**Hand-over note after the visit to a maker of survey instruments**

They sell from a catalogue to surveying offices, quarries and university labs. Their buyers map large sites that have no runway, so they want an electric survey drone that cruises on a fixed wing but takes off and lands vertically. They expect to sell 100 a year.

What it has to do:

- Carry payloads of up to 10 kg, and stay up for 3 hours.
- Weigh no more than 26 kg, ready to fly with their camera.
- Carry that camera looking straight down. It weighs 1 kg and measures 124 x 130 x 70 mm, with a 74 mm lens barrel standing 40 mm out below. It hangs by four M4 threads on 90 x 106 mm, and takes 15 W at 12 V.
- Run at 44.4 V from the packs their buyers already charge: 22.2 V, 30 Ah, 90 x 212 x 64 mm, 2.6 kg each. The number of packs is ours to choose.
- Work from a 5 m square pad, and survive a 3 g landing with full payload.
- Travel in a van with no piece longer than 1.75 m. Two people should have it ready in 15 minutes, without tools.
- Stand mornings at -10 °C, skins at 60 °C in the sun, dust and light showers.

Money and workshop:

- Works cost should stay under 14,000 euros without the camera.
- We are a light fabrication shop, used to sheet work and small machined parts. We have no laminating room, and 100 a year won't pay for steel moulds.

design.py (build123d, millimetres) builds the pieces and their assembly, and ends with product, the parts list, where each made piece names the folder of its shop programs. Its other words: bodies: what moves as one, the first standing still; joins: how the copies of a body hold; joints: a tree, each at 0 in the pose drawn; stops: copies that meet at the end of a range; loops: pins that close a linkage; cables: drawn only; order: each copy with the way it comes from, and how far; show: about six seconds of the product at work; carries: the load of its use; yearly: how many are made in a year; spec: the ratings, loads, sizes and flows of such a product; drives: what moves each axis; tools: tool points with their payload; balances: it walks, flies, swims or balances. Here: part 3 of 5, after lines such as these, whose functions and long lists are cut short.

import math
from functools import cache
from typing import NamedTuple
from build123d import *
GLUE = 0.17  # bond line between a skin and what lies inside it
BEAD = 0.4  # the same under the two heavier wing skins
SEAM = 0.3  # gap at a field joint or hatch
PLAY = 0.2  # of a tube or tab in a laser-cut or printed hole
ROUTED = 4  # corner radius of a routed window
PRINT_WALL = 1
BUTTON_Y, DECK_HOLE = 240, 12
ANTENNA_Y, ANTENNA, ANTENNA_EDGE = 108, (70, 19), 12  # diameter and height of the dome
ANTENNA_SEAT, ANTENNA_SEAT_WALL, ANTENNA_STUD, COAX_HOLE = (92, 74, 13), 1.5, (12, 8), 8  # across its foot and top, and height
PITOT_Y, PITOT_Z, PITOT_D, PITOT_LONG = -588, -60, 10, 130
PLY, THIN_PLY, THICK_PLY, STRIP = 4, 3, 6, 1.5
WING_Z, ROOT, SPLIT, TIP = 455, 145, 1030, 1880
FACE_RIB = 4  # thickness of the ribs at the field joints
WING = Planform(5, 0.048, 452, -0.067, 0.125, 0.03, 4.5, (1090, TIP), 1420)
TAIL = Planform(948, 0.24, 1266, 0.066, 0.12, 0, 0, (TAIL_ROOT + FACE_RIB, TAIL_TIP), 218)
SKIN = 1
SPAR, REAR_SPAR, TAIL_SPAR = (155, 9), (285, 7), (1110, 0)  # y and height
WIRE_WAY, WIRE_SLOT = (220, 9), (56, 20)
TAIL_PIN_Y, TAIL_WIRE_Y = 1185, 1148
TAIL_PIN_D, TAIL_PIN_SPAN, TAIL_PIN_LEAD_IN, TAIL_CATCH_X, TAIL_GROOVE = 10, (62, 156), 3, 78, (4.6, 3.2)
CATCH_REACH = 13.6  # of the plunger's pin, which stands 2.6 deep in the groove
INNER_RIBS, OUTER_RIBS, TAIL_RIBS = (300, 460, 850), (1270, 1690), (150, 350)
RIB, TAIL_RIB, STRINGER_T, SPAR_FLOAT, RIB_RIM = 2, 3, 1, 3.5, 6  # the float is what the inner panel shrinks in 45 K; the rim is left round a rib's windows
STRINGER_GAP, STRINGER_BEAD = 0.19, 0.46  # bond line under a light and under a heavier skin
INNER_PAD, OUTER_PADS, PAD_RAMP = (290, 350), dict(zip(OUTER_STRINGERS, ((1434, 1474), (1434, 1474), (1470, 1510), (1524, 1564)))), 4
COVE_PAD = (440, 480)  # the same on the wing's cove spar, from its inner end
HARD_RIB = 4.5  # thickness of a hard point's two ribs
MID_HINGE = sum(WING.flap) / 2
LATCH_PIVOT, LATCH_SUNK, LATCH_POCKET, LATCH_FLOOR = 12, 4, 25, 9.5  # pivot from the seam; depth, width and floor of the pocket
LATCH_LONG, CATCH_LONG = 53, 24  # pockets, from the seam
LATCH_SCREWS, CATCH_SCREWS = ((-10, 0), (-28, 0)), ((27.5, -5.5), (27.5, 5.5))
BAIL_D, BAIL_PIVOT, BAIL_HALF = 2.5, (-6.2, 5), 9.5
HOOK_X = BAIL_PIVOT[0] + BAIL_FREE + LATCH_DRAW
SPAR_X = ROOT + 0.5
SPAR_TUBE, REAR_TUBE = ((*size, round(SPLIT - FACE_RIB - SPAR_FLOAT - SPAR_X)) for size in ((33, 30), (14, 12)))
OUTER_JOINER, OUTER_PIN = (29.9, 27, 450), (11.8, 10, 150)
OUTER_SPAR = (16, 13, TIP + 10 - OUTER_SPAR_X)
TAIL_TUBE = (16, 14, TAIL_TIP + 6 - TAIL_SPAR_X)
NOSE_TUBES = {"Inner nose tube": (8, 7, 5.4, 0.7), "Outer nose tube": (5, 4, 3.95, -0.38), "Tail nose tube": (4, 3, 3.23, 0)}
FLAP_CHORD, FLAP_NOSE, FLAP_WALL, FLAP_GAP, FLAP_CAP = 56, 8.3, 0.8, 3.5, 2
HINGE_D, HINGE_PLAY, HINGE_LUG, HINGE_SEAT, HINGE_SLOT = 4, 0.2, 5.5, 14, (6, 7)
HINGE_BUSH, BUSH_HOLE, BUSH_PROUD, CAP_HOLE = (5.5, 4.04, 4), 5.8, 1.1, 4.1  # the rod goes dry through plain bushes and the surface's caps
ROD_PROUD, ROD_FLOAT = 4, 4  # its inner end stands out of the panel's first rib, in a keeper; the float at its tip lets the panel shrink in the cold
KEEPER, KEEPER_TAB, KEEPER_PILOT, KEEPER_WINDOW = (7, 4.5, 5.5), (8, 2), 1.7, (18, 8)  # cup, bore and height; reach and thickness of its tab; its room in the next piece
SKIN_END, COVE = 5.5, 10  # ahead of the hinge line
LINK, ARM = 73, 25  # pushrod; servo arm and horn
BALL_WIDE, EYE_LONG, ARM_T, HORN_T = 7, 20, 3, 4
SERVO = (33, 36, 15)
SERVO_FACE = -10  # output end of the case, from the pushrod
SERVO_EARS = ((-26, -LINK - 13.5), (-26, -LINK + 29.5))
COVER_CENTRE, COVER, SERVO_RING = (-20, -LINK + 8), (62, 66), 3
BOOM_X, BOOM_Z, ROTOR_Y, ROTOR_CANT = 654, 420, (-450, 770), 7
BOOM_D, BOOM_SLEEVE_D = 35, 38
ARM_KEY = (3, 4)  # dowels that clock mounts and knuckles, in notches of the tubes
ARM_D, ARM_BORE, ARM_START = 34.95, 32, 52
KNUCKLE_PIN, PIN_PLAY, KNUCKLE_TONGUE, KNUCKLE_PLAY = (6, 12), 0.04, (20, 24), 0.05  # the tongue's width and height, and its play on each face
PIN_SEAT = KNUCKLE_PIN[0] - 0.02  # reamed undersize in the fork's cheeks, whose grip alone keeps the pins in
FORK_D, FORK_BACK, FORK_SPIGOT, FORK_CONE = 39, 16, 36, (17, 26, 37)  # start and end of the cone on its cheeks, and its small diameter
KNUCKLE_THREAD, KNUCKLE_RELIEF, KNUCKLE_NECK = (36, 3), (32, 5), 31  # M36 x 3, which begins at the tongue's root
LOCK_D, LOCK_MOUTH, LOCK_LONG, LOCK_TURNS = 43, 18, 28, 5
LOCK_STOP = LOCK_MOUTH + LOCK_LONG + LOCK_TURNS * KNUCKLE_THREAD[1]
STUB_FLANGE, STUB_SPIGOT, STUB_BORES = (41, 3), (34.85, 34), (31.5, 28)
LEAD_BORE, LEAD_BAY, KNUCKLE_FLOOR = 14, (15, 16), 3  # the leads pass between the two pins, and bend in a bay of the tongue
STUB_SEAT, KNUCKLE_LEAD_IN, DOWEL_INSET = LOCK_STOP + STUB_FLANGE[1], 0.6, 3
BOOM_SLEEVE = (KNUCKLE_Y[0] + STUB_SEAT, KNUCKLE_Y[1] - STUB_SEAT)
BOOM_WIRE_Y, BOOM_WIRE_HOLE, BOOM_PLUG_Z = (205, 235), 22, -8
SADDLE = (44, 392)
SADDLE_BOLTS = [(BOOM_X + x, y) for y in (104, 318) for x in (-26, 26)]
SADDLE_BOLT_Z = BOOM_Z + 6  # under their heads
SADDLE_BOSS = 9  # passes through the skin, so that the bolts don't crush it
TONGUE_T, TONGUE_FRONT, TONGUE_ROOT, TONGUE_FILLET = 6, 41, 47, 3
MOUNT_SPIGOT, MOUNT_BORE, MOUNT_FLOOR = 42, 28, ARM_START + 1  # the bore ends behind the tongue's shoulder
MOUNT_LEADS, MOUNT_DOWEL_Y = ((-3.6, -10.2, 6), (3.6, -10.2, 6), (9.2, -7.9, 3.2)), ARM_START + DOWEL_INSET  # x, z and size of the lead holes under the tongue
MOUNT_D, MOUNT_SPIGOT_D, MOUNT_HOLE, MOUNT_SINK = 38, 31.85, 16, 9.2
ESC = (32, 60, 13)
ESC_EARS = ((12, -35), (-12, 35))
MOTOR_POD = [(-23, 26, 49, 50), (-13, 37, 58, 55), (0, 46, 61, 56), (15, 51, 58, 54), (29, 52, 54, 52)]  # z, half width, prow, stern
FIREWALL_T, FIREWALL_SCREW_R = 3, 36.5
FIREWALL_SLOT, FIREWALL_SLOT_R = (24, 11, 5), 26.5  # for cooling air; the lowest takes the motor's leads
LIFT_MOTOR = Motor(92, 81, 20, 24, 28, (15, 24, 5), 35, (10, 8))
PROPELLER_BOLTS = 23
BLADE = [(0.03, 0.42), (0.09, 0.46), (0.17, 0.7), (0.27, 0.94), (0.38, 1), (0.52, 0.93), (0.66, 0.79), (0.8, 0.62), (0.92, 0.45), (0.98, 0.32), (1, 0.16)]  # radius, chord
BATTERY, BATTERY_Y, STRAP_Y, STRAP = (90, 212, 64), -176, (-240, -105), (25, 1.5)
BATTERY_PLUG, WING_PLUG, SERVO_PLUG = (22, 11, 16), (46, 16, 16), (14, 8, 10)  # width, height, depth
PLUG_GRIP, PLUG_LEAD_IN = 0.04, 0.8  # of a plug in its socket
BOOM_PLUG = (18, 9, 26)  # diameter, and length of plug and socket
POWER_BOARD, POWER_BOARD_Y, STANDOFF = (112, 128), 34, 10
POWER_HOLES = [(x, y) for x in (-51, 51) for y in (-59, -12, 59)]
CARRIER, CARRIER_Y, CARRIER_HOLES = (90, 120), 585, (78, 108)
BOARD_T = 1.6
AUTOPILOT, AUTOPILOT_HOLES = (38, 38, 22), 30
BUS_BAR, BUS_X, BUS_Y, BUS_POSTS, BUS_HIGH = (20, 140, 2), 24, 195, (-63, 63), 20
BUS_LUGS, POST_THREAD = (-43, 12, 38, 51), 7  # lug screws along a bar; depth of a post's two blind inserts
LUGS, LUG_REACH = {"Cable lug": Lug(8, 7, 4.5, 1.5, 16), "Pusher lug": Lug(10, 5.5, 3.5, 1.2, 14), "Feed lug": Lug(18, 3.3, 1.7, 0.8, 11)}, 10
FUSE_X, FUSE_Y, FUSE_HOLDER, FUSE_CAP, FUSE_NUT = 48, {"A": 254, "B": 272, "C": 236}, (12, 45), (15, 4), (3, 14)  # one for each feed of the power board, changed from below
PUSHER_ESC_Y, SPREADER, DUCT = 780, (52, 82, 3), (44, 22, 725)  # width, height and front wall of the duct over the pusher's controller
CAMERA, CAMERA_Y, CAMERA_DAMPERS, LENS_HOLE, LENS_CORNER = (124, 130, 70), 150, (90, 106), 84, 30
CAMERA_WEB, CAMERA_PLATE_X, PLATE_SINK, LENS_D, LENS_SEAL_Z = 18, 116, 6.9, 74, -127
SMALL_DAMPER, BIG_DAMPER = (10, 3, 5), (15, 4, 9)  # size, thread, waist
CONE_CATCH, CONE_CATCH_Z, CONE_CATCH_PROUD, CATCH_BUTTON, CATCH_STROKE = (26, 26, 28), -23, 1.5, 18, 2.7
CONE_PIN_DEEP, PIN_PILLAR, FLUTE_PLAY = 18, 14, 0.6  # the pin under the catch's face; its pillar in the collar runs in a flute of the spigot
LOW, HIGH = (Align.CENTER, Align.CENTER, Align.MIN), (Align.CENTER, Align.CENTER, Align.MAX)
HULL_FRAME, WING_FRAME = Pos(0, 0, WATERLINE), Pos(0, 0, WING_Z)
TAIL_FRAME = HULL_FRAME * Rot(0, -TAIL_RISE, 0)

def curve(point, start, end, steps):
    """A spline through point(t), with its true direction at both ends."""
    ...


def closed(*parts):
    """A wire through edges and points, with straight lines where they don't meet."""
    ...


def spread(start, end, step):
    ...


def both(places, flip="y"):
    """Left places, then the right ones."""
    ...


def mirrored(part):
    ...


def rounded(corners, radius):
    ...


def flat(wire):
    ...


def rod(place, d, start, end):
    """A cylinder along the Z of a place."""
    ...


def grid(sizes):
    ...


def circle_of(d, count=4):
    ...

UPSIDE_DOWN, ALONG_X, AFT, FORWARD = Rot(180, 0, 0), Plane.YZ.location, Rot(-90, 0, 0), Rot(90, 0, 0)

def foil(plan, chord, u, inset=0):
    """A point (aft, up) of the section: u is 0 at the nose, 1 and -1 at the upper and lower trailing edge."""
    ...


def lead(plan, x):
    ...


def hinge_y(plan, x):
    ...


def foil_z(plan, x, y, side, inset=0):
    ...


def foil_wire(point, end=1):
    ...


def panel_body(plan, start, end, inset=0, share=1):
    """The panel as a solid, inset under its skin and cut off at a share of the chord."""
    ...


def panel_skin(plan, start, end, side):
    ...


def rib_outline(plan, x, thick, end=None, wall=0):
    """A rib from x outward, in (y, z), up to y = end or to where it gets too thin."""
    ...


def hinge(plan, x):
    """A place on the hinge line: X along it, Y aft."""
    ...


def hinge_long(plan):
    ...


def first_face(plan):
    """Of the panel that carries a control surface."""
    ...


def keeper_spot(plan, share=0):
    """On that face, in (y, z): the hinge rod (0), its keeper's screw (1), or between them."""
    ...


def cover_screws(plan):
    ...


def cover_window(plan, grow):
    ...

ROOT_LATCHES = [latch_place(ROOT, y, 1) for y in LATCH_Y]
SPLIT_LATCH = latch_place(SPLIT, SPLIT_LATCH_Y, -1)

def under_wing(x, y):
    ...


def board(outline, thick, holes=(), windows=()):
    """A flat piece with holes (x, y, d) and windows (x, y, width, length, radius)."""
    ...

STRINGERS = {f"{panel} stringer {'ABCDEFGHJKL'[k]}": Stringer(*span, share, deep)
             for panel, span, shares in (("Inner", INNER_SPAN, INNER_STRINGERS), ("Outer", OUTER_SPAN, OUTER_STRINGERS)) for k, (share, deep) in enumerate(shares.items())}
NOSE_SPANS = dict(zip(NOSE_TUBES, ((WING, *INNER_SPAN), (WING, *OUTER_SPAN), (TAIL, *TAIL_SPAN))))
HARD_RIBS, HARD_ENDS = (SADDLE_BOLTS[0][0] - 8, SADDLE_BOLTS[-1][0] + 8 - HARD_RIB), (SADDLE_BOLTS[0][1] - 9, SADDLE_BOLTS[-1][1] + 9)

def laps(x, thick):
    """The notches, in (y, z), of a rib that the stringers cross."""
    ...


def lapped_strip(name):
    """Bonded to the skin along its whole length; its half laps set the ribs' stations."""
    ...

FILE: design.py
def make_inner_stringer_l(): return lapped_strip("Inner stringer L")
def make_outer_stringer_a(): return lapped_strip("Outer stringer A")
def make_outer_stringer_b(): return lapped_strip("Outer stringer B")
def make_outer_stringer_c(): return lapped_strip("Outer stringer C")
def make_outer_stringer_d(): return lapped_strip("Outer stringer D")
def make_outer_stringer_e(): return lapped_strip("Outer stringer E")
def make_outer_stringer_f(): return lapped_strip("Outer stringer F")


def nose_centre(name, x):
    """The axis of the tube that backs a leading edge."""
    aft, up = NOSE_TUBES[name][2:]
    return Vector(x, lead(NOSE_SPANS[name][0], x) + aft, up)


def nose_tube(name):
    """Place and sizes."""
    start, end = (nose_centre(name, x) for x in NOSE_SPANS[name][1:])
    return Plane(start, x_dir=(0, 0, 1), z_dir=end - start).location * Pos(0, 0, 1), (*NOSE_TUBES[name][:2], math.floor((end - start).length) - 2)


def rib_window(plan, x, start, end):
    """A window between two stations, which leaves a rim under both skins."""
    corners = [(y, foil_z(plan, x, y, side, SKIN + RIB_RIM)) for side, y in ((-1, start), (-1, end), (1, end), (1, start))]
    return rounded(corners, min(corners[3][1] - corners[0][1], corners[2][1] - corners[1][1], 16) / 3)

def rib(plan, x, thick, holes, end=None, slots=(), plug=None, latches=(), hinged=False, windows=(), keeper=False):
    with BuildPart() as web:
        with BuildSketch():
            add(rib_outline(plan, x, thick, end))
            for span in windows:
                add(rib_window(plan, x, *span), mode=Mode.SUBTRACT)
            if keeper:
                with Locations(keeper_spot(plan, 1)):
                    Circle(KEEPER_PILOT / 2, mode=Mode.SUBTRACT)
            for notch in laps(x, thick) * (plan is WING):
                add(notch, mode=Mode.SUBTRACT)
            for name, (panel, start, stop) in NOSE_SPANS.items():
                if panel is plan and start < x < stop:
                    centre, d = nose_centre(name, x + thick), NOSE_TUBES[name][0] + PLAY
                    with Locations((centre.Y - 5, centre.Z)):
                        SlotCenterToCenter(10, d, mode=Mode.SUBTRACT)
            line = (hinge_y(plan, x + thick / 2), plan.hinge_z)
            if hinged and end:
                with Locations((line[0] - 10, line[1])):
                    SlotOverall(20 + 2 * HINGE_LUG, 2 * HINGE_LUG)
            for spot, d in [*holes, *[(line, BUSH_HOLE - PLAY)] * hinged]:
                with Locations(spot):
                    Circle((d + PLAY) / 2, mode=Mode.SUBTRACT)
            for spot, (long, high) in slots:
                with Locations(spot):
                    SlotOverall(long, high, mode=Mode.SUBTRACT)
            if plug:
                with Locations(plug[0]):
                    Rectangle(plug[1][0] + PLAY, plug[1][1] + PLAY, mode=Mode.SUBTRACT)
            for place in latches:
                spots = [(place * Pos(0, y * LATCH_POCKET / 2, z)).position for y, z in ((-1, -PLAY), (1, -PLAY), (1, 20), (-1, 20))]
                add(flat(closed(*((p.Y, p.Z) for p in spots))), mode=Mode.SUBTRACT)
        extrude(amount=thick / 2, both=True)
    return web.part


INNER_SPARS = [(SPAR, SPAR_TUBE[0]), (REAR_SPAR, REAR_TUBE[0])]
OUTER_PINS = [(SPAR, OUTER_JOINER[0]), (REAR_SPAR, OUTER_PIN[0])]
TAIL_PINS = [(TAIL_SPAR, TAIL_TUBE[0]), ((TAIL_PIN_Y, 0), TAIL_PIN_D)]
RIB_X = {  # inner face and thickness; root and split rib stand out of their skins, and bear on the flank's face and the end rib
    "Root rib": (ROOT, FACE_RIB), "Inner rib A": (INNER_RIBS[0], RIB), "Inner rib B": (INNER_RIBS[1], RIB), "Inner rib C": (INNER_RIBS[2], RIB),
    "End rib": (SPLIT - FACE_RIB, FACE_RIB), "Split rib": (SPLIT, FACE_RIB), "Aileron rib": (WING.flap[0] - RIB, RIB), "Outer rib A": (OUTER_RIBS[0], RIB),
    "Hinge rib": (MID_HINGE - RIB / 2, RIB), "Outer rib B": (OUTER_RIBS[1], RIB),
    "Tail root rib": (first_face(TAIL), FACE_RIB), "Tail rib A": (TAIL_RIBS[0], TAIL_RIB), "Tail rib B": (TAIL_RIBS[1], TAIL_RIB)}
# The root rib takes the boom's twist from the skins to the spars, and has no window between them
ROOT_WINDOWS, SPLIT_WINDOWS = ((32, 68), (108, 132), (325, 378)), ((72, 89), (177, 206), (234, 272))  # clear of spars, plugs and latch seats
TAIL_ROOT_WINDOWS = ((992, 1040), (1046, 1095))


def nose_slot(plan, x, spar, high):
    """Lightens a rib ahead of its spar."""
    start, end = lead(plan, x) + 22, spar[0] - 26
    return ((start + end) / 2, spar[1] - 3), (end - start, high)


def inner_rib(name):
    x, thick = RIB_X[name]
    return rib(WING, x, thick, INNER_SPARS, slots=[(WIRE_WAY, WIRE_SLOT), nose_slot(WING, x, SPAR, 18)])


def before_cove(plan, name):
    x, thick = RIB_X[name]
    return min(hinge_y(plan, x), hinge_y(plan, x + thick)) - COVE - RIB - 0.03


def outer_rib(name, spar_d, **more):
    return rib(WING, *RIB_X[name], [(SPAR, spar_d)], before_cove(WING, name), [((WIRE_WAY[0] + 2, 7), (56, 10)), nose_slot(WING, RIB_X[name][0], SPAR, 11)], **more)


def make_root_rib(): return rib(WING, *RIB_X["Root rib"], INNER_SPARS, plug=(WIRE_WAY, WING_PLUG), latches=ROOT_LATCHES, windows=ROOT_WINDOWS)
def make_inner_rib_a(): return inner_rib("Inner rib A")
def make_inner_rib_b(): return inner_rib("Inner rib B")
def make_inner_rib_c(): return inner_rib("Inner rib C")


def split_face(name, holes=(), **more):
    """Both ribs at the split bear on the outer panel's joiner and pin."""
    return rib(WING, *RIB_X[name], [*OUTER_PINS, *holes], plug=(WIRE_WAY, SERVO_PLUG), latches=[SPLIT_LATCH], windows=SPLIT_WINDOWS, **more)


def make_end_rib(): return split_face("End rib", slots=[(keeper_spot(WING, 0.5), KEEPER_WINDOW)])
def make_split_rib(): return split_face("Split rib", [((hinge_y(WING, SPLIT + FACE_RIB / 2), WING.hinge_z), HINGE_D + 1 - PLAY)], keeper=True)
def make_aileron_rib(): return rib(WING, *RIB_X["Aileron rib"], OUTER_PINS, slots=[(WIRE_WAY, (60, 16)), nose_slot(WING, RIB_X["Aileron rib"][0], SPAR, 14)], hinged=True)
def make_outer_rib_a(): return outer_rib("Outer rib A", OUTER_JOINER[0])
def make_hinge_rib(): return outer_rib("Hinge rib", OUTER_SPAR[0], hinged=True)
def make_outer_rib_b(): return outer_rib("Outer rib B", OUTER_SPAR[0])
def make_tail_root_rib(): return rib(TAIL, *RIB_X["Tail root rib"], TAIL_PINS, plug=((TAIL_WIRE_Y, 0), SERVO_PLUG), hinged=True, windows=TAIL_ROOT_WINDOWS, keeper=True)
def make_tail_rib_a(): return rib(TAIL, *RIB_X["Tail rib A"], TAIL_PINS, before_cove(TAIL, "Tail rib A"), [((TAIL_WIRE_Y + 3, 0), (40, 14)), ((1050, 0), (70, 16))])
def make_tail_rib_b(): return rib(TAIL, *RIB_X["Tail rib B"], TAIL_PINS[:1], before_cove(TAIL, "Tail rib B"), [((1165, 0), (60, 12)), ((1073, 0), (40, 14))])


def cove_place(plan):
    return hinge(plan, plan.flap[0]) * Pos(0, -COVE - RIB / 2) * FORWARD


def cove_spar(plan, window=False):
    """Bonded to both skins ahead of a control surface, it closes the panel's torsion box."""
    def corner(along, side, gap=None):
        spots = [(cove_place(plan) * Pos(along, 0, z)).position for z in (-RIB / 2, RIB / 2)]
        return along, side * min(side * foil_z(plan, p.X, p.Y, side, SKIN + (gap or (BEAD if plan is WING and side > 0 else GLUE))) for p in spots) - plan.hinge_z

    start, end = 1.2, hinge_long(plan) - 1.2
    middle = (cove_place(plan).inverse() * Pos(MID_HINGE, hinge_y(plan, MID_HINGE) - COVE)).position.X
    inner, outer = COVE_PAD
    pad = [corner(outer + PAD_RAMP, 1), corner(outer, 1, STRINGER_GAP), corner(inner, 1, STRINGER_GAP), corner(inner - PAD_RAMP, 1)] if plan is WING else []
    return board(flat(closed(corner(start, -1), corner(end, -1), corner(end, 1), *pad, corner(start, 1))), RIB, windows=[(middle, 0, RIB + 1, 2 * HINGE_LUG + PLAY, 0.3)] * window)


def make_wing_cove_spar(): return cove_spar(WING, True)
def make_tail_cove_spar(): return cove_spar(TAIL)


def seat(start, end, screws):
    """The floor and rim of a latch pocket, bonded to a rib; in the latch's own coordinates."""
    closed_end = start if abs(start) > abs(end) else end
    with BuildPart() as tray:
        with Locations(((start + end) / 2, 0, -LATCH_FLOOR)):
            Box(end - start, LATCH_POCKET + 5, LATCH_FLOOR + LATCH_SUNK - 2, align=LOW)
        with Locations(((start + end) / 2 - math.copysign(2, closed_end), 0)):
            Box(end - start, LATCH_POCKET, 5, align=LOW, mode=Mode.SUBTRACT)
        with Locations(((start + end) / 2, 0, -2.5)):
            Box(end - start - 4, LATCH_POCKET + 1, LATCH_FLOOR, align=HIGH, mode=Mode.SUBTRACT)
        with Locations(*screws):
            Cylinder(3.5, LATCH_FLOOR, align=HIGH)
            Hole(2.3 / 2)
    return tray.part


def make_latch_seat(): return seat(LATCH_PIVOT - LATCH_LONG - 2, LATCH_PIVOT - FACE_RIB, LATCH_SCREWS)
def make_catch_seat(): return seat(LATCH_PIVOT + FACE_RIB, LATCH_PIVOT + CATCH_LONG + 2, CATCH_SCREWS)


BUSH_LONG, BUSH_LAND = 120, 16


def make_spar_bush():
    """Centres the outer spar in its joiner, by a land at each end."""
    with BuildPart() as bush:
        Cylinder((OUTER_JOINER[1] - PLAY) / 2, BUSH_LONG, align=LOW)
        chamfer(bush.edges().filter_by(GeomType.CIRCLE), 0.6)
        with BuildSketch(Plane.XY.offset(BUSH_LAND)):
            Circle(OUTER_JOINER[1])
            Circle(OUTER_SPAR[0] / 2 + 1.2, mode=Mode.SUBTRACT)
        extrude(amount=BUSH_LONG - 2 * BUSH_LAND, mode=Mode.SUBTRACT)
        Hole((OUTER_SPAR[0] + PLAY) / 2)
    return bush.part


def make_tail_pin():
    long, groove = TAIL_PIN_SPAN[1] - TAIL_PIN_SPAN[0], TAIL_CATCH_X - TAIL_PIN_SPAN[0]
    with BuildPart() as pin:
        Cylinder(TAIL_PIN_D / 2, long, align=LOW)
        chamfer(pin.edges().group_by(Axis.Z)[0], TAIL_PIN_LEAD_IN)
        with BuildSketch(Plane.XZ):
            with Locations((TAIL_GROOVE[0] / 2, groove)):
                Rectangle(TAIL_PIN_D, TAIL_GROOVE[1], align=(Align.MIN, Align.CENTER))
        revolve(axis=Axis.Z, mode=Mode.SUBTRACT)
    return pin.part


@cache
def make_left_hard_point():
    """Two ribs and their bridges, which take the saddle's bolts to the spars."""
    (inner, front), (outer, back) = SADDLE_BOLTS[0], SADDLE_BOLTS[-1]
    with BuildPart() as point:
        add(panel_body(WING, inner - 8, outer + 8, SKIN + GLUE, 0.9))
        add(Pos(0, 0, BEAD - GLUE) * panel_body(WING, inner - 9, outer + 9, SKIN + GLUE, 0.9), mode=Mode.INTERSECT)
        with Locations((BOOM_X, (front + back) / 2)):
            Box(100, HARD_ENDS[1] - HARD_ENDS[0], 100, mode=Mode.INTERSECT)
        with BuildPart(mode=Mode.PRIVATE) as room:
            with Locations((BOOM_X, (front + back) / 2)):
                Box(HARD_RIBS[1] - HARD_RIBS[0] - HARD_RIB, back - front - 16, 100)
                Box(outer - inner - 16, back - front + 11, 100)
            with Locations((BOOM_X, front + 4.5, 8)):  # over the front inserts
                Box(HARD_RIBS[1] - HARD_RIBS[0] - HARD_RIB, 20, 40, align=LOW)
            with Locations(*[(BOOM_X, y, 0) for y in BOOM_WIRE_Y]):  # seats of the boom's sockets
                Cylinder(BOOM_PLUG[0] / 2 + 1.6, 30, align=HIGH, mode=Mode.SUBTRACT)
                Box(100, 4, 30, align=HIGH, mode=Mode.SUBTRACT)
        add(room.part, mode=Mode.SUBTRACT)
        add([rod(Pos(BOOM_X, y), BOOM_PLUG[0] + PLAY, -30, 1) for y in BOOM_WIRE_Y], mode=Mode.SUBTRACT)
        for x in HARD_RIBS:
            for notch in laps(x, HARD_RIB):
                if HARD_ENDS[0] < notch.center().X < HARD_ENDS[1]:
                    extrude(Plane.YZ.offset(x - 1) * notch, amount=HARD_RIB + 2, dir=(1, 0, 0), mode=Mode.SUBTRACT)
        with BuildSketch(Plane.YZ.offset(BOOM_X)):
            for spot, d in INNER_SPARS:
                with Locations(spot):
                    Circle((d + PLAY) / 2)
            with Locations((WIRE_WAY[0], WIRE_WAY[1] + 2)):
                SlotOverall(*WIRE_SLOT)
        extrude(amount=50, both=True, mode=Mode.SUBTRACT)
        for spot in SADDLE_BOLTS:
            add(rod(under_wing(*spot), SADDLE_BOSS, -3, 1) & panel_body(WING, inner - 8, outer + 8, -0.08))
            add(rod(under_wing(*spot), 6, -17, 1), mode=Mode.SUBTRACT)
    return point.part


def make_right_hard_point(): return mirrored(make_left_hard_point())


# Control surfaces, in the coordinates of their hinge

def flap_profile():
    """Outline and hollows, in (aft, up)."""
    def wedge(nose, end, edge):
        lean = math.asin((nose - edge) / end)
        arc = [(nose * math.cos(a), nose * math.sin(a)) for a in spread(math.pi / 2 - lean, 1.5 * math.pi + lean, 0.12)]
        return [*arc, (end, -edge), (end, edge)]

    def half(y):
        return FLAP_NOSE * 1.008 - (FLAP_NOSE * 1.008 - SKIN) * y / FLAP_CHORD - FLAP_WALL

    def cell(start, end):
        return [(start, -half(start)), (end, -half(end)), (end, half(end)), (start, half(start))]

    def nose_cell(side):
        ring = [(r, a) for r, turns in ((FLAP_NOSE - FLAP_WALL, spread(1.45, 3.08, 0.2)), (HINGE_D / 2 + 1, spread(2.99, 0.15, 0.3))) for a in turns]
        return [(y, side * z) for y, z in ((web, 0.45), (web, half(web)), *((r * math.cos(a), r * math.sin(a)) for r, a in ring))][::side]

    web = HINGE_SLOT[1] + 0.5
    return wedge(FLAP_NOSE, FLAP_CHORD, SKIN), [cell(web + FLAP_WALL, 26), cell(26 + FLAP_WALL, 50), nose_cell(1), nose_cell(-1)]


def flap_ends(plan):
    return FLAP_GAP, round(hinge_long(plan), 1) - FLAP_GAP


def flap(plan):
    outline, hollows = flap_profile()
    start, end = flap_ends(plan)
    with BuildPart() as surface:
        with BuildSketch(Plane.YZ.offset(-10)):
            add(flat(closed(Edge.make_three_point_arc(outline[0], (-FLAP_NOSE, 0), outline[-3]), *outline[-2:])))
            for hollow in hollows:
                add(flat(closed(*hollow)), mode=Mode.SUBTRACT)
            Circle((HINGE_D + HINGE_PLAY) / 2, mode=Mode.SUBTRACT)
        extrude(amount=end + 20)
        for along, way in ((start, 1), (end, -1)):
            split(bisect_by=Plane((along, 0, 0), z_dir=(way, -way * plan.trail_sweep, 0)))
        if plan is WING:
            with Locations(((start + end) / 2, HINGE_SLOT[1])):
                Box(HINGE_SLOT[0], 30, 30, align=(Align.CENTER, Align.MAX, Align.CENTER), mode=Mode.SUBTRACT)
    return surface.part


def make_aileron(): return flap(WING)
def make_ruddervator(): return flap(TAIL)


CAP_AXIS = Rot(0, math.degrees(math.atan(TAIL.trail_sweep)), 0)


def make_flap_cap():
    """Closes the cells at one end of a control surface, and bears on the hinge rod; it is turned over to suit the hinge's sweep."""
    outline, _ = flap_profile()
    with BuildPart() as end:
        extrude(flat(closed(Edge.make_three_point_arc(outline[0], (-FLAP_NOSE, 0), outline[-3]), *outline[-2:])), amount=FLAP_CAP / 2, both=True)
        add(rod(CAP_AXIS, CAP_HOLE, -FLAP_CAP, FLAP_CAP), mode=Mode.SUBTRACT)
    return end.part


def make_hinge_keeper():
    """The head of a hinge rod, bonded on it on the bench; one screw holds it to the panel's first rib, and the rod is drawn out by it. X points to the screw."""
    (d, bore, high), (reach, thick) = KEEPER, KEEPER_TAB
    with BuildPart() as keeper:
        with BuildSketch():
            SlotCenterPoint((reach / 2, 0), (reach, 0), d)
        extrude(amount=thick)
        Cylinder(d / 2, high, align=LOW)
        Cylinder(bore / 2, ROD_PROUD + PLAY, align=LOW, mode=Mode.SUBTRACT)
        with Locations((reach, 0, thick)):
            Hole(2.5 / 2)
    return keeper.part


def make_horn():
    flank_z = lambda y: -(FLAP_NOSE * 1.008 - (FLAP_NOSE * 1.008 - SKIN) * y / FLAP_CHORD) - 0.08
    with BuildPart() as horn:
        with BuildSketch(Plane.YZ):
            Polygon((4, flank_z(4) - 1), (-4.6, 2 - ARM), (3, -4 - ARM), (28, flank_z(28) - 1), align=None)
            with Locations((0, -ARM)):
                Circle(5)
                Circle(2, mode=Mode.SUBTRACT)
        extrude(amount=HORN_T / 2, both=True, dir=(1, 0, 0))
        with BuildSketch(Plane.YZ):
            Polygon((4, flank_z(4)), (4, flank_z(4) - 1.6), (34, flank_z(34) - 1.6), (34, flank_z(34)), align=None)
        extrude(amount=10, both=True, dir=(1, 0, 0))
    return horn.part


@cache
def servo_frame(plan):
    """Bonded into the bottom skin: a ring for the cover's screws and two bridges for the servo's ears."""
    place, inside = hinge(plan, plan.link), panel_body(plan, plan.link - 70, plan.link + 40, SKIN + GLUE, 0.9)
    with BuildPart() as frame:
        with Locations(place * Pos(*COVER_CENTRE, -1)):
            Box(COVER[0] + 10, COVER[1] + 8, 20, align=HIGH)
        add(Pos(0, 0, SERVO_RING) * inside, mode=Mode.SUBTRACT)
        add([rod(spot, 6, -7, 0) for spot in cover_screws(plan)])
        with Locations(place * Pos(*COVER_CENTRE, -3)):
            Box(COVER[0] - 13, COVER[1] - 13, 40, mode=Mode.SUBTRACT)
        for (x, y), way in zip(SERVO_EARS, (-1, 1)):
            with Locations(place * Pos(x, y + 2.5 * way, 1)):
                Box(12, 11, 6.5, align=LOW)
            with Locations(place * Pos(x, y + 5.9 * way, 2)):
                Box(12, 4.2, 24, align=HIGH)
            add(rod(place * Pos(x, y), 1.7, 0, 9), mode=Mode.SUBTRACT)
        add(inside, mode=Mode.INTERSECT)
        for spot in cover_screws(plan):
            add(rod(spot, 1.7, -9, 0), mode=Mode.SUBTRACT)
    return frame.part


@cache
def servo_cover(plan):
    place = hinge(plan, plan.link)
    with BuildPart() as cover:
        add(panel_skin(plan, plan.link - 70, plan.link + 40, -1))
        extrude(rounded(cover_window(plan, 0), ROUTED), amount=50, both=True, mode=Mode.INTERSECT)
        with BuildSketch(place):
            with Locations((-2, -LINK - 1)):
                RectangleRounded(12, 30, 3)
        extrude(amount=-30, mode=Mode.SUBTRACT)
        for spot in cover_screws(plan):
            add(rod(spot, 2.5, -3, 1), mode=Mode.SUBTRACT)
    return cover.part


def make_left_wing_servo_frame(): return servo_frame(WING)
def make_right_wing_servo_frame(): return mirrored(servo_frame(WING))
def make_left_tail_servo_frame(): return servo_frame(TAIL)
def make_right_tail_servo_frame(): return mirrored(servo_frame(TAIL))
def make_left_wing_servo_cover(): return servo_cover(WING)
def make_right_wing_servo_cover(): return mirrored(servo_cover(WING))
def make_left_tail_servo_cover(): return servo_cover(TAIL)
def make_right_tail_servo_cover(): return mirrored(servo_cover(TAIL))


# Booms

@cache
def make_left_saddle():
    """Holds the boom sleeve under the wing; about the wing's chord plane."""
    start, end = SADDLE
    axis, lift = Pos(BOOM_X, 0, BOOM_Z - WING_Z), SADDLE_BOLT_Z - BOOM_Z
    with BuildPart() as saddle:
        add(rod(axis * AFT, BOOM_SLEEVE_D + 4, start, end))
        with BuildSketch(axis):
            with Locations((0, (start + end) / 2 + 4)):
                SlotOverall(end - start - 14, 31, rotation=90)
        extrude(amount=WING_Z - BOOM_Z - 1.5)
        with BuildSketch(axis * Pos(0, 0, lift)):
            with Locations(*[(0, y) for _, y in SADDLE_BOLTS[::2]]):
                SlotOverall(SADDLE_BOLTS[1][0] - SADDLE_BOLTS[0][0] + 14, 14)
        extrude(amount=WING_Z - SADDLE_BOLT_Z - 1.5)
        with BuildSketch(axis):
            for front, back in ((start + 18, SADDLE_BOLTS[0][1] - 10), (SADDLE_BOLTS[0][1] + 10, BOOM_WIRE_Y[0] - 12), (BOOM_WIRE_Y[1] + 12, SADDLE_BOLTS[-1][1] - 10), (SADDLE_BOLTS[-1][1] + 10, end - 22)):
                with Locations((0, (front + back) / 2)):
                    RectangleRounded(26, back - front, 6)
        extrude(amount=40, mode=Mode.SUBTRACT)
        add(panel_body(WING, BOOM_X - 50, BOOM_X + 50, -0.1), mode=Mode.SUBTRACT)
        add(rod(axis * AFT, BOOM_SLEEVE_D + PLAY, start - 1, end + 1), mode=Mode.SUBTRACT)
        for spot in SADDLE_BOLTS:
            add(rod(Pos(*spot), 5.5, -60, 0), mode=Mode.SUBTRACT)
        add([rod(axis * Pos(0, y), BOOM_PLUG[0] + PLAY, 0, 40) for y in BOOM_WIRE_Y], mode=Mode.SUBTRACT)
    return saddle.part


def make_right_saddle(): return mirrored(make_left_saddle())


def turned(*profile):
    """A ring about Y, from its section in (diameter, y)."""
    with BuildPart() as ring:
        with BuildSketch():
            add(flat(closed(*((d / 2, y) for d, y in profile))))
        revolve(axis=Axis.Y)
    return ring.part


def make_knuckle_stub():
    """The fixed half of a knuckle, bonded in the boom sleeve. Z is the pin, Y runs to the wing, and the arm folds toward +X.
    The tongue's square corner stops the arm straight, and its side stops it folded."""
    (wide, high), (thread_d, pitch), (spigot_d, spigot), (bay, bay_end), edge = KNUCKLE_TONGUE, KNUCKLE_THREAD, STUB_SPIGOT, LEAD_BAY, KNUCKLE_LEAD_IN
    relief, end, floor = LOCK_STOP - KNUCKLE_RELIEF[1], STUB_SEAT + spigot, KNUCKLE_NECK + KNUCKLE_FLOOR
    with BuildPart() as stub:
        with BuildSketch() as tongue:
            with Locations((0, -wide / 2)):
                Rectangle(wide, KNUCKLE_NECK + wide / 2, align=(Align.CENTER, Align.MIN))
            fillet(tongue.vertices().group_by(Axis.Y)[0].sort_by(Axis.X)[-1], wide / 2)
        extrude(amount=high / 2, both=True)
        add(turned((0, KNUCKLE_NECK), (thread_d - pitch, KNUCKLE_NECK), (thread_d, KNUCKLE_NECK + pitch / 2), (thread_d, relief), (KNUCKLE_RELIEF[0], relief), (KNUCKLE_RELIEF[0], LOCK_STOP),
                   (STUB_FLANGE[0], LOCK_STOP), (STUB_FLANGE[0], STUB_SEAT), (spigot_d, STUB_SEAT), (spigot_d, end - edge), (spigot_d - 2 * edge, end), (0, end)))
        add([rod(AFT, STUB_BORES[0], STUB_SEAT, end), rod(AFT, STUB_BORES[1], floor, end), rod(AFT, LEAD_BORE, 0, end)], mode=Mode.SUBTRACT)
        with BuildSketch(Plane.YZ.offset(-bay / 2)):
            with Locations((bay_end - wide, 0)):
                SlotOverall(2 * wide, bay)
        extrude(amount=wide, mode=Mode.SUBTRACT)
        add([rod(Pos(), KNUCKLE_PIN[0] + PIN_PLAY, -high, high), rod(Pos(0, STUB_SEAT + DOWEL_INSET) * ALONG_X, ARM_KEY[0], 0, spigot_d)], mode=Mode.SUBTRACT)
    return stub.part


def make_knuckle_fork():
    """The moving half, bonded in the arm. Its two cheeks carry the pins, and reach past them into the lock nut's cone."""
    (wide, high), (cone, tip_y, small), end, edge = KNUCKLE_TONGUE, FORK_CONE, -FORK_BACK - FORK_SPIGOT, KNUCKLE_LEAD_IN
    with BuildPart() as fork:
        add(turned((0, end), (MOUNT_SPIGOT_D - 2 * edge, end), (MOUNT_SPIGOT_D, end + edge), (MOUNT_SPIGOT_D, -FORK_BACK), (FORK_D - 2 * edge, -FORK_BACK), (FORK_D, edge - FORK_BACK),
                   (FORK_D, cone), (small, tip_y), (0, tip_y)))
        with Locations((0, -wide / 2 - KNUCKLE_PLAY)):
            Box(2 * FORK_D, 2 * FORK_D, high + 2 * KNUCKLE_PLAY, align=(Align.CENTER, Align.MIN, Align.CENTER), mode=Mode.SUBTRACT)
        add([rod(AFT, MOUNT_BORE, end, -wide / 2 - KNUCKLE_FLOOR), rod(AFT, LEAD_BORE, end, 0)], mode=Mode.SUBTRACT)
        add([rod(Pos(), PIN_SEAT, -FORK_D, FORK_D), rod(Pos(0, -FORK_BACK - DOWEL_INSET) * ALONG_X, ARM_KEY[0], 0, FORK_D)], mode=Mode.SUBTRACT)
    return fork.part


def cone_d(y):
    start, end, small = FORK_CONE
    return FORK_D + (small - FORK_D) * (y - start) / (end - start)


def make_lock_nut():
    """Knurled. Run out along the stub, its cone squeezes the fork's cheeks on the tongue; five turns back it frees them."""
    end, edge, (thread_d, pitch), clear = LOCK_MOUTH + LOCK_LONG, KNUCKLE_LEAD_IN, KNUCKLE_THREAD, FORK_CONE[1] + 2
    return turned((cone_d(LOCK_MOUTH), LOCK_MOUTH), (LOCK_D - 2 * edge, LOCK_MOUTH), (LOCK_D, LOCK_MOUTH + edge), (LOCK_D, end - edge), (LOCK_D - 2 * edge, end),
                  (thread_d, end), (thread_d, KNUCKLE_NECK), (cone_d(clear), KNUCKLE_NECK), (cone_d(clear), clear))


def make_motor_mount():
    """A plug for the arm, with a flat tongue for motor and controller; Z is the rotor's axis, Y runs into the arm."""
    end = ARM_START + MOUNT_SPIGOT
    with BuildPart() as mount:
        add(rod(AFT, MOUNT_D, -TONGUE_FRONT, ARM_START))
        add(rod(AFT, MOUNT_SPIGOT_D, ARM_START, end))
        chamfer(mount.edges().group_by(Axis.Y)[-1], 0.6)
        add(rod(AFT, MOUNT_BORE, MOUNT_FLOOR, end), mode=Mode.SUBTRACT)
        with BuildSketch(Plane.YZ):
            with Locations(*[(TONGUE_ROOT - 50, side * (TONGUE_T / 2 + 15)) for side in (1, -1)]):
                RectangleRounded(100, 30, TONGUE_FILLET)
        extrude(amount=MOUNT_D, both=True, mode=Mode.SUBTRACT)
        add([rod(Pos(x, 0, z) * AFT, d, TONGUE_ROOT - 1, MOUNT_FLOOR) for x, z, d in MOUNT_LEADS], mode=Mode.SUBTRACT)
        add(rod(Pos(0, MOUNT_DOWEL_Y) * ALONG_X, ARM_KEY[0], 0, MOUNT_D), mode=Mode.SUBTRACT)
        with Locations(*[Pos(*p, -TONGUE_T / 2) * UPSIDE_DOWN for p in circle_of(LIFT_MOTOR.bolts)]):
            CounterSinkHole(4.5 / 2, MOUNT_SINK / 2, counter_sink_angle=90)
        with Locations(*[(*p, TONGUE_T / 2) for p in ESC_EARS]):
            Hole(3 / 2)
        with Locations((0, 0, TONGUE_T / 2)):
            Hole(MOUNT_HOLE / 2)
    return mount.part


def make_motor_pod():
    def section(z, wide, prow, stern, inset):
        reach = lambda a: (prow + stern) / 2 + (stern - prow) / 2 * math.sin(a) - inset
        point = lambda a: Vector((wide - inset) * math.cos(a) * (1 + 0.012 * (prow - 54) * min(math.sin(a), 0) * abs(math.sin(a))), reach(a) * math.sin(a), z)
        return closed(curve(point, -math.pi / 2, math.pi / 2, 10), curve(point, math.pi / 2, 1.5 * math.pi, 10))

    floor, ear = MOTOR_POD[0][0], -TONGUE_T / 2 - 3
    with BuildPart() as pod:
        add(Solid.make_loft([section(*row, 0) for row in MOTOR_POD]))
        rows = [(floor + PRINT_WALL, MOTOR_POD[0][1] + 1.7, MOTOR_POD[0][2] + 1.6, MOTOR_POD[0][3] + 0.9), *MOTOR_POD[1:-1], (MOTOR_POD[-1][0] + 1, *MOTOR_POD[-1][1:])]
        add(Solid.make_loft([section(*row, PRINT_WALL + 0.4) for row in rows]), mode=Mode.SUBTRACT)
        for spot in ESC_EARS:
            add(rod(Pos(*spot), 8, floor + 1, ear))
            add(rod(Pos(*spot), 3.4, floor - 1, ear), mode=Mode.SUBTRACT)
        with BuildSketch(Plane.XZ.offset(-40)):
            with Locations((0, 20)):
                SlotOverall(40 + MOUNT_D + 2 * SEAM, MOUNT_D + 2 * SEAM, rotation=90)
        extrude(amount=-25, mode=Mode.SUBTRACT)
        with BuildSketch(Plane.XY.offset(floor)):  # vents under the controller
            with GridLocations(9, 0, 3, 1):
                SlotOverall(48, 5, rotation=90)
        extrude(amount=2 * PRINT_WALL, both=True, mode=Mode.SUBTRACT)
    return pod.part


# Electrics that the maker makes

def make_bus_bar():
    with BuildSketch() as outline:
        RectangleRounded(*BUS_BAR[:2], 3)
    return board(outline.sketch, BUS_BAR[2], [(0, y, 4.5) for y in BUS_POSTS] + [(0, y, 6.4) for y in BUS_LUGS])


def make_heat_spreader():
    with BuildSketch() as outline:
        RectangleRounded(*SPREADER[:2], 5)
    return board(outline.sketch, SPREADER[2], [(*p, 3) for p in ESC_EARS])


def circuit_board(size, holes):
    with BuildPart() as laminate:
        with BuildSketch():
            Rectangle(*size)
            with Locations(*holes):
                Circle(3.2 / 2, mode=Mode.SUBTRACT)
        extrude(amount=BOARD_T)
    return laminate.part


def make_power_board(): return circuit_board(POWER_BOARD, POWER_HOLES)
def make_carrier_board(): return circuit_board(CARRIER, grid(CARRIER_HOLES) + grid((AUTOPILOT_HOLES,) * 2))


# Bought units

def make_stator(motor):
    """Base and bearing tube."""
    bore, outside, width = motor.bearing
    top = motor.stack + 10
    with BuildPart() as base:
        Cylinder(motor.bolts / 2 + 4.5, 7, align=LOW)
        Cylinder(outside / 2 + 2, top, align=LOW)
        Hole(outside / 2 - 1.5)
        add([rod(Pos(), outside, 0, 2 + width), rod(Pos(), outside, top - width, top)], mode=Mode.SUBTRACT)
        for spot in circle_of(motor.bolts):
            add(rod(Pos(*spot), 4, 0, 7), mode=Mode.SUBTRACT)
    return base.part


def make_winding(motor):
    """The laminated teeth with their coils."""
    hub, tooth = motor.bearing[1] / 2 + 2, math.pi * motor.stator / motor.slots
    with BuildPart() as winding:
        with BuildSketch(Plane.XY.offset(9)):
            Circle(0.3 * motor.stator)
            with PolarLocations(0.39 * motor.stator - 1, motor.slots):
                Rectangle(0.22 * motor.stator, 0.52 * tooth)
            with PolarLocations(motor.stator / 2 - 1, motor.slots):
                Rectangle(1.4, 0.78 * tooth)
            Circle(hub, mode=Mode.SUBTRACT)
        extrude(amount=motor.stack)
    return winding.part


def make_bell(motor):
    """Rotor: yoke, magnets, vented top, shaft and the propeller's seat."""
    top, shaft, yoke = motor.stack + 13, motor.bearing[0] - 0.04, motor.bell / 2 - 2
    with BuildPart() as bell:
        add(rod(Pos(), motor.bell, 8, top + 3))
        chamfer(bell.edges().group_by(Axis.Z)[-1], 1.5)
        add(rod(Pos(), 2 * yoke, 8, top), mode=Mode.SUBTRACT)
        with BuildSketch(Plane.XY.offset(9)):
            with PolarLocations(motor.stator / 2 + 0.6, motor.poles):
                Rectangle(yoke - motor.stator / 2, 2.4 * motor.stator / motor.poles, align=(Align.MIN, Align.CENTER))
        extrude(amount=motor.stack)
        with BuildSketch(Plane.XY.offset(top)):
            with PolarLocations(0.34 * motor.bell, 6):
                SlotOverall(0.25 * motor.bell, 0.11 * motor.bell, rotation=90)
        extrude(amount=3, mode=Mode.SUBTRACT)
        add([rod(Pos(), shaft, 1, top), rod(Pos(), shaft + 3, 0.7, 1.9), rod(Pos(), shaft + 3, top - 2.9, top), rod(Pos(), 30, top, motor.seat), rod(Pos(), motor.pilot[0], top, motor.seat + motor.pilot[1])])
        if motor is LIFT_MOTOR:
            for spot in circle_of(PROPELLER_BOLTS):
                add(rod(Pos(*spot), 3, top, motor.seat), mode=Mode.SUBTRACT)
    return bell.part


def make_tube(outside, inside, long):
    with BuildPart() as tube:
        Cylinder(outside / 2, long, align=LOW)
        Hole(inside / 2)
    return tube.part


def stop_pin_x(joiner, pin):
    return joiner[2] / 2 + SEAM + pin[0] / 2


def make_spar(size, joiner, pin):
    """Cross-drilled on its neutral axis for the pin that keeps the joiner in the middle."""
    with BuildPart() as spar:
        add(make_tube(*size))
        add(rod(Pos(0, 0, stop_pin_x(joiner, pin) - SPAR_X) * ALONG_X, pin[0] + 0.1, -size[0], size[0]), mode=Mode.SUBTRACT)
    return spar.part


def notched_tube(outside, inside, long):
    """Notched in line at both ends, for the dowels that clock what is bonded in."""
    with BuildPart() as tube:
        add(make_tube(outside, inside, long))
        with Locations((outside / 2, 0, 0), (outside / 2, 0, long)):
            Box(6, ARM_KEY[0] + 0.05, 2 * ARM_KEY[1] + 2, mode=Mode.SUBTRACT)
    return tube.part


def make_arm(long): return notched_tube(ARM_D, ARM_BORE, long)


BOOM_TUBE = (BOOM_SLEEVE_D, BOOM_D, BOOM_SLEEVE[1] - BOOM_SLEEVE[0])


def make_boom_sleeve():
    """Its notches point inboard; the boom's plugs stand in its two holes, and so set the rotors' cant."""
    with BuildPart() as sleeve:
        add(notched_tube(*BOOM_TUBE))
        add([rod(Pos(0, 0, y - BOOM_SLEEVE[0]) * Rot(0, 0, 90 - ROTOR_CANT) * ALONG_X, BOOM_PLUG[0] + PLAY, 0, BOOM_SLEEVE_D) for y in BOOM_WIRE_Y], mode=Mode.SUBTRACT)
    return sleeve.part


def make_propeller(size, motor, hand):
    """Two blades along X; hand 1 turns anticlockwise about its thrust, +Z."""
    def section(share, width):
        r, wide = share * size.diameter / 2, width * size.chord
        angle = min(math.atan(size.pitch / (2 * math.pi * r)), math.radians(size.steepest)) * min(1, (share / 0.17) ** 2)
        plan, place = WING._replace(thick=0.07 + 0.27 * (1 - share) ** 9), Pos(r, 0, size.hub[1] / 2) * Rot(math.degrees(angle) * hand, 0, 0)
        return foil_wire(lambda u: (place * Pos(0, hand * (0.4 * wide - (p := foil(plan, 2 * wide, u) / 2).X), p.Y)).position)

    blade = Solid.make_loft([section(*row) for row in BLADE])
    with BuildPart() as propeller:
        Cylinder(size.hub[0] / 2, size.hub[1], align=LOW)
        add([blade, blade.rotate(Axis.Z, 180)])
        Hole(motor.pilot[0] / 2 + 0.02)
        if motor is LIFT_MOTOR:
            with Locations(*[(*p, size.hub[1]) for p in circle_of(PROPELLER_BOLTS)]):
                Hole(3.2 / 2)
    return propeller.part


def make_controller():
    """Hangs by its heat face at z = 0."""
    with BuildPart() as case:
        Box(*ESC, align=HIGH)
        with Locations((0, 0, -ESC[2])), GridLocations(5, 0, 6, 1):
            Box(2.5, ESC[1], 5, mode=Mode.SUBTRACT)
        for x, y in ESC_EARS:
            with Locations((x, y - math.copysign(1, y))):
                Box(8, 10, 3, align=HIGH)
            add(rod(Pos(x, y), 3.4, -3, 0), mode=Mode.SUBTRACT)
    return case.part


def make_servo_case():
    """About its output's axis, X, at the pushrod."""
    with BuildPart() as case:
        with Locations((SERVO_FACE - SERVO[0] / 2, 8)):
            Box(*SERVO)
            chamfer(case.edges().filter_by(Axis.X), 1.5)
        with Locations((SERVO_EARS[0][0], 8)):
            Box(10, SERVO[1] + 14, 2)
        with Locations(*[(x, y + LINK) for x, y in SERVO_EARS]):
            Hole(2.5 / 2)
        add(rod(ALONG_X, 6.1, SERVO_FACE - 8, SERVO_FACE), mode=Mode.SUBTRACT)
        add(rod(ALONG_X, 10.1, SERVO_FACE - 8, SERVO_FACE - 4), mode=Mode.SUBTRACT)
    return case.part

def make_servo_output():
    with BuildPart() as output:
        with BuildSketch(Plane.YZ.offset(-BALL_WIDE / 2)):
            Circle(5)
            with Locations((0, -ARM / 2)):
                SlotCenterToCenter(ARM, 7, rotation=90)
            with Locations((0, -ARM)):
                Circle(3 / 2, mode=Mode.SUBTRACT)
        extrude(amount=-ARM_T)
        add([rod(ALONG_X, 6, SERVO_FACE - 5, -BALL_WIDE / 2), rod(ALONG_X, 10, SERVO_FACE - 7.95, SERVO_FACE - 4.05)])
    return output.part


def make_link_ball():
    with BuildPart() as ball:
        Sphere(3.4)
        Cylinder(2.3, BALL_WIDE)
        Hole(3.05 / 2)
    return ball.part


def make_link_eye():
    with BuildPart() as eye:
        Cylinder(5, 4)
        add(rod(ALONG_X, 4, 3, 8))
        add(rod(ALONG_X, 5.6, 8, EYE_LONG))
        Sphere(3.45, mode=Mode.SUBTRACT)
        add(rod(ALONG_X, 3, 10, EYE_LONG), mode=Mode.SUBTRACT)
    return eye.part


def make_latch_base():
    with BuildPart() as base:
        with Locations((-18, 0)):
            Box(44, 10.6, 1, align=LOW)
        with BuildSketch(Plane.XZ):  # the safety catch, a leaf that hooks over the lever's tip
            Polygon((-40, 0), (-39.4, 0), (-39.4, 8.9), (-37, 8.9), (-39.4, 11.5), (-40, 11.5), align=None)
        extrude(amount=3, both=True)
        with Locations((0, -4.8), (0, 4.8)):
            Box(8, 1, 10.5, align=LOW)
        add(rod(Pos(0, 0, 7) * AFT, 3, -7, 7))
        with Locations(*LATCH_SCREWS):
            Hole(3.2 / 2)
    return base.part


def make_latch_lever():
    """Shut past centre."""
    with BuildPart() as lever:
        with BuildSketch(Plane.XZ):
            Polygon((5, 3), (5, 10), (2, 12), (-30, 10.5), (-38, 8.5), (-38, 7), (-9, 2.5), align=None)
        extrude(amount=6.5, both=True)
        with BuildSketch(Plane.XZ):
            Polygon((6, 0), (6, 13), (-4, 13), (-4.5, 10.6), (-30, 9.4), (-39, 7), (-39, 0), align=None)
        extrude(amount=5.4, both=True, mode=Mode.SUBTRACT)
        add([rod(Pos(0, 0, 7) * AFT, 3.1, -7.2, 7.2), rod(Pos(BAIL_PIVOT[0], 0, BAIL_PIVOT[1]) * AFT, BAIL_D + 0.1, -7.2, 7.2)], mode=Mode.SUBTRACT)
        with Locations(*LATCH_SCREWS):
            Hole(7 / 2)
    return lever.part


def make_latch_bail():
    """Wire with a coil spring on each leg, as it stands stretched over the hook."""
    (start, z), end = BAIL_PIVOT, HOOK_X + BAIL_D / 2
    with BuildPart() as bail:
        with BuildLine(Plane.XY.offset(z)) as wire:
            FilletPolyline((start, 5.4), (start, BAIL_HALF), (end, BAIL_HALF), (end, -BAIL_HALF), (start, -BAIL_HALF), (start, -5.4), radius=2.5)
        with BuildSketch(Plane((start, 5.4, z), z_dir=(0, 1, 0))):
            Circle(BAIL_D / 2)
        sweep(path=wire.line)
        add([rod(Pos(0, side * BAIL_HALF, z) * ALONG_X, 4, 0, 14) for side in (1, -1)])
    return bail.part


def make_catch():
    with BuildPart() as catch:
        with Locations((HOOK_X + 6, 0)):
            Box(14, 20, 1, align=LOW)
        with BuildSketch(Plane.XZ):
            Polygon((HOOK_X - 1, 1), (HOOK_X, 1), (HOOK_X, 7), (HOOK_X + 2, 9), (HOOK_X + 1.3, 9.7), (HOOK_X - 1, 7.4), align=None)
        extrude(amount=5, both=True)
        with Locations(*CATCH_SCREWS):
            Hole(3.2 / 2)
    return catch.part


def make_socket(size):
    """Its mating face lies at z = 0, its body below. The contact insert, not drawn, floats by 0.5 each way."""
    with BuildPart() as socket:
        Box(*size, align=HIGH)
        Box(size[0] - 3, size[1] - 3, size[2] / 2, align=HIGH, mode=Mode.SUBTRACT)
        chamfer(socket.faces().sort_by(Axis.Z)[-1].inner_wires()[0].edges(), PLUG_LEAD_IN / 2)
        with Locations((0, size[1] / 2 - 2, -1)):  # key
            Box(2, 2, size[2] / 2 - 1, align=HIGH)
    return socket.part


def make_plug(size):
    with BuildPart() as plug:
        with Locations((0, 0, SEAM)):
            Box(*size, align=LOW)
            Box(size[0] - 3 + PLUG_GRIP, size[1] - 3 + PLUG_GRIP, size[2] / 2, align=HIGH)
        chamfer(plug.edges().group_by(Axis.Z)[0], PLUG_LEAD_IN)
        with Locations((0, size[1] / 2 - 2, SEAM)):
            Box(2.2, 2.2, size[2] / 2, align=HIGH, mode=Mode.SUBTRACT)
    return plug.part


def make_boom_socket():
    """Round, with its leads at right angles; the insert floats like the others."""
    d, plug, long = BOOM_PLUG
    with BuildPart() as socket:
        Cylinder(d / 2, long, align=HIGH)
        Cylinder((d - 3) / 2, plug, align=HIGH, mode=Mode.SUBTRACT)
        chamfer(socket.faces().sort_by(Axis.Z)[-1].inner_wires()[0].edges(), PLUG_LEAD_IN / 2)
        with Locations((0, d / 2 - 2, -1)):  # key
            Box(2, 2, plug - 1, align=HIGH)
    return socket.part


def make_boom_plug():
    d, long, _ = BOOM_PLUG
    with BuildPart() as plug:
        with Locations((0, 0, SEAM)):
            Cylinder(d / 2, long, align=LOW)
            Cylinder((d - 3 + PLUG_GRIP) / 2, long, align=HIGH)
        chamfer(plug.edges().group_by(Axis.Z)[0], PLUG_LEAD_IN)
        with Locations((0, d / 2 - 2, SEAM)):
            Box(2.2, 2.2, long, align=HIGH, mode=Mode.SUBTRACT)
    return plug.part


def make_crimp_lug(lug):
    with BuildPart() as terminal:
        with BuildSketch():
            Circle(5)
            SlotCenterPoint((LUG_REACH / 2, 0), (LUG_REACH, 0), lug.barrel + 0.5)
            Circle(5.3 / 2, mode=Mode.SUBTRACT)
        extrude(amount=lug.palm)
        add(rod(Pos(LUG_REACH, 0), lug.barrel, 0, lug.high))
        add(rod(Pos(LUG_REACH, 0), lug.bore, 4, lug.high), mode=Mode.SUBTRACT)
    return terminal.part


def make_fuse_holder():
    """Its cap lies under z = 0, and both its terminals are on top."""
    d, long = FUSE_HOLDER
    with BuildPart() as holder:
        Cylinder(FUSE_CAP[0] / 2, FUSE_CAP[1], align=HIGH)
        add([rod(Pos(), d, 0, 10), rod(Pos(), d - 1.5, 10, long)])
        with Locations((0, 0, -FUSE_CAP[1])):
            Box(9, 1.2, 1.5, align=LOW, mode=Mode.SUBTRACT)
    return holder.part


def make_bus_post():
    with BuildPart() as post:
        with BuildSketch():
            RegularPolygon(5, 6, major_radius=False)
        extrude(amount=BUS_HIGH)
        add([rod(Pos(), 4, 0, POST_THREAD), rod(Pos(), 4, BUS_HIGH - POST_THREAD, BUS_HIGH)], mode=Mode.SUBTRACT)
    return post.part


def make_flanged_nut(thread, flange, barrel):
    """Diameter and height of the flange on z = 0, and of the barrel; a barrel of negative height is a shank."""
    with BuildPart() as nut:
        Cylinder(flange[0] / 2, flange[1], align=LOW)
        Cylinder(barrel[0] / 2, abs(barrel[1]), align=LOW if barrel[1] > 0 else HIGH)
        Hole(thread / 2)
    return nut.part


def make_grommet():
    with BuildPart() as grommet:
        for grow, half, mode in ((1, FIREWALL_T / 2 + 1.2, Mode.ADD), (3, FIREWALL_T / 2, Mode.SUBTRACT), (0, FIREWALL_T / 2, Mode.ADD), (-1.5, FIREWALL_T, Mode.SUBTRACT)):
            with BuildSketch():
                RectangleRounded(*FIREWALL_SLOT)
                if grow:
                    offset(amount=grow)
            extrude(amount=half, both=True, mode=mode)
    return grommet.part


def make_box(size, radius=2):
    with BuildPart() as case:
        Box(*size, align=LOW)
        fillet(case.edges().filter_by(Axis.Z), radius)
    return case.part


def make_autopilot():
    with BuildPart() as case:
        Box(*AUTOPILOT, align=LOW)
        chamfer(case.edges().filter_by(Axis.Z), 2)
        Box(18, 26, 5, align=LOW, mode=Mode.SUBTRACT)  # round its connector
        for spot in grid((AUTOPILOT_HOLES,) * 2):
            add(rod(Pos(*spot), 3, 0, 6), mode=Mode.SUBTRACT)
    return case.part


def make_radio():
    with BuildPart() as radio:
        add(make_box((40, 56, 15)))
        with Locations((0, 0, 15)), GridLocations(5, 0, 7, 1):
            Box(2.5, 56, 6, mode=Mode.SUBTRACT)
        add(rod(Pos(0, 0, 6) * AFT, 6.35, 28, 36))
    return radio.part


def make_current_sensor():
    with BuildPart() as sensor:
        add(make_box((40, 14, 32)))
        with Locations((0, 0, BUS_HIGH + BUS_BAR[2] / 2)):
            Box(BUS_BAR[0] + 2, 14, 10, mode=Mode.SUBTRACT)
    return sensor.part


def make_camera():
    """Hangs from its top face at z = 0."""
    with BuildPart() as camera:
        Box(*CAMERA, align=HIGH)
        chamfer(camera.edges().group_by(Axis.Z)[0] + camera.edges().filter_by(Axis.Z), 8)
        add(rod(Pos(), LENS_D, -CAMERA[2] - 40, -CAMERA[2]))
        add(rod(Pos(), 62, -CAMERA[2] - 40, -CAMERA[2] - 37), mode=Mode.SUBTRACT)
        for spot in grid(CAMERA_DAMPERS):
            add(rod(Pos(*spot), BIG_DAMPER[1], -10, 0), mode=Mode.SUBTRACT)
    return camera.part


def make_damper(size, thread, waist):
    """A waisted body of soft gel, with a stud below and a tapped hole above."""
    with BuildPart() as damper:
        with BuildSketch(Plane.XZ):
            flank_line = Edge.make_three_point_arc((size / 2, 1), (waist / 2, size / 2), (size / 2, size - 1))
            add(flat(closed((0, 0), (size / 2, 0), flank_line, (size / 2, size), (0, size))))
        revolve(axis=Axis.Z)
        Cylinder(thread / 2, 8, align=HIGH)
        add(rod(Pos(), thread, size / 2, size), mode=Mode.SUBTRACT)
    return damper.part


def make_strap():
    wide, high = 2 * BATTERY[0] + 2, 2 * BATTERY[2] + PLY
    with BuildPart() as strap:
        with BuildSketch(Plane.XZ):
            RectangleRounded(wide + 2 * STRAP[1], high + 2 * STRAP[1], STRAP[1] + 0.5)
            Rectangle(wide, high, mode=Mode.SUBTRACT)
        extrude(amount=STRAP[0] / 2, both=True)
        with Locations((0, 0, high / 2 + 1)):  # buckle
            Box(30, STRAP[0] + 6, 5, align=LOW)
    return strap.part


def make_pitot():
    with BuildPart() as pitot:
        Cylinder(PITOT_D / 2, PITOT_LONG, align=LOW)
        fillet(pitot.edges().group_by(Axis.Z)[0], 3.5)
        Hole(1)
    return pitot.part


def make_deck_light():
    """A sealed button or vent for a 12 mm panel hole."""
    with BuildPart() as light:
        Cylinder(7.5, 2, align=LOW)
        chamfer(light.edges().group_by(Axis.Z)[-1], 1.2)
        Cylinder(DECK_HOLE / 2, 13, align=HIGH)
    return light.part


def make_wing_screw(long):
    with BuildPart() as screw:
        with BuildSketch():
            SlotOverall(28, 13, rotation=90)
        extrude(amount=7)
        fillet(screw.edges().group_by(Axis.Z)[-1], 4)
        Cylinder(5 / 2, long, align=HIGH)
    return screw.part


def make_dome_antenna():
    with BuildPart() as dome:
        Cylinder(ANTENNA[0] / 2, ANTENNA[1], align=LOW)
        fillet(dome.edges().group_by(Axis.Z)[-1], ANTENNA_EDGE)
        Cylinder(ANTENNA_STUD[0] / 2, ANTENNA_STUD[1], align=HIGH)
    return dome.part


CATCH_HEAD, CATCH_SLIDER = 5, (3, 14, 24)


def make_cone_catch_case():
    """Its face lies at z = 0, and the pin enters along X. The button's spring is not drawn."""
    with BuildPart() as case:
        with BuildSketch():
            RectangleRounded(*CONE_CATCH[:2], ROUTED)
        extrude(amount=-CONE_CATCH[2])
        chamfer(case.edges().group_by(Axis.Z)[-1], 0.4)
        with BuildSketch():
            RectangleRounded(CATCH_BUTTON + PLAY, CATCH_BUTTON + PLAY, 2)
        extrude(amount=-CATCH_HEAD - CATCH_STROKE - PLAY, mode=Mode.SUBTRACT)
        Box(CATCH_SLIDER[0] + 0.1, CATCH_SLIDER[1] + 0.1, CATCH_SLIDER[2] + CATCH_STROKE + PLAY, align=HIGH, mode=Mode.SUBTRACT)
        add(rod(Pos(0, 0, -CONE_PIN_DEEP) * ALONG_X, TAIL_PIN_D + PLAY, -CONE_CATCH[0], CONE_CATCH[0]), mode=Mode.SUBTRACT)
    return case.part


def make_cone_catch_button():
    """Its slider stands in the pin's groove; pushed in, its hole lines up with the pin."""
    with BuildPart() as push:
        with BuildSketch():
            RectangleRounded(CATCH_BUTTON, CATCH_BUTTON, 2)
        extrude(amount=-CATCH_HEAD)
        chamfer(push.edges().group_by(Axis.Z)[-1], 0.6)
        Box(*CATCH_SLIDER, align=HIGH)
        add(rod(Pos(0, 0, CATCH_STROKE - CONE_PIN_DEEP) * ALONG_X, TAIL_PIN_D + PLAY, -CATCH_BUTTON, CATCH_BUTTON), mode=Mode.SUBTRACT)
    return push.part


def make_plunger():
    with BuildPart() as plunger:
        add([rod(Pos(), 3, -CATCH_REACH, 0), rod(Pos(), 6, -8, 0), rod(Pos(), 9, 0, 3), rod(Pos(), 4, 3, 6), rod(Pos(), 12, 6, 11)])
    return plunger.part


def make_standoff(thread, long, flats):
    with BuildPart() as standoff:
        with BuildSketch():
            RegularPolygon(flats / 2, 6, major_radius=False)
            Circle(thread / 2, mode=Mode.SUBTRACT)
        extrude(amount=long)
    return standoff.part


def make_screw(d, long, head, domed=True):
    with BuildPart() as screw:
        Cylinder(head[0] / 2, head[1], align=LOW)
        chamfer(screw.edges().group_by(Axis.Z)[-1], head[1] * (0.7 if domed else 0.1))
        Cylinder(d / 2, long, align=HIGH)
        with BuildSketch(Plane.XY.offset(head[1])):
            RegularPolygon(0.3 * d, 6, major_radius=False)
        extrude(amount=-0.6 * head[1], mode=Mode.SUBTRACT)
    return screw.part


def make_countersunk_screw(d, long):
    with BuildPart() as screw:
        Cone(d / 2, 1.12 * d, 0.62 * d, align=HIGH)
        Cylinder(d / 2, long, align=HIGH)
    return screw.part


def make_insert(d, long):
    with BuildPart() as insert:
        Cylinder((d + 1) / 2, long, align=HIGH)
        Hole(d / 2)
    return insert.part


def make_dowel(d, long):
    with BuildPart() as pin:
        Cylinder(d / 2, long, align=LOW)
    return pin.part


def make_rod(d, long):
    with BuildPart() as wire:
        Cylinder(d / 2, long, align=HIGH)
    return wire.part


# Places. Left copies come first; rotors count left front, left rear, right front, right rear

def at(x=0, y=0, z=0):
    """A place measured from the waterline."""
    return HULL_FRAME * Pos(x, y, z)


def on_rib(name):
    x, thick = RIB_X[name]
    return both((TAIL_FRAME if name.startswith("Tail") else WING_FRAME) * Pos(x + thick / 2, 0, 0) * ALONG_X, "z")


def under_skin(name):
    return both(WING_FRAME * STRINGERS[name].place, "z")


def spanwise(frame, x, spot):
    return frame * Pos(x, *spot) * ALONG_X


def controls(places, flip="y"):
    """Places at the left and right aileron, then at the ruddervators, from a function of frame and planform."""
    return both(places(WING_FRAME, WING), flip) + both(places(TAIL_FRAME, TAIL), flip)
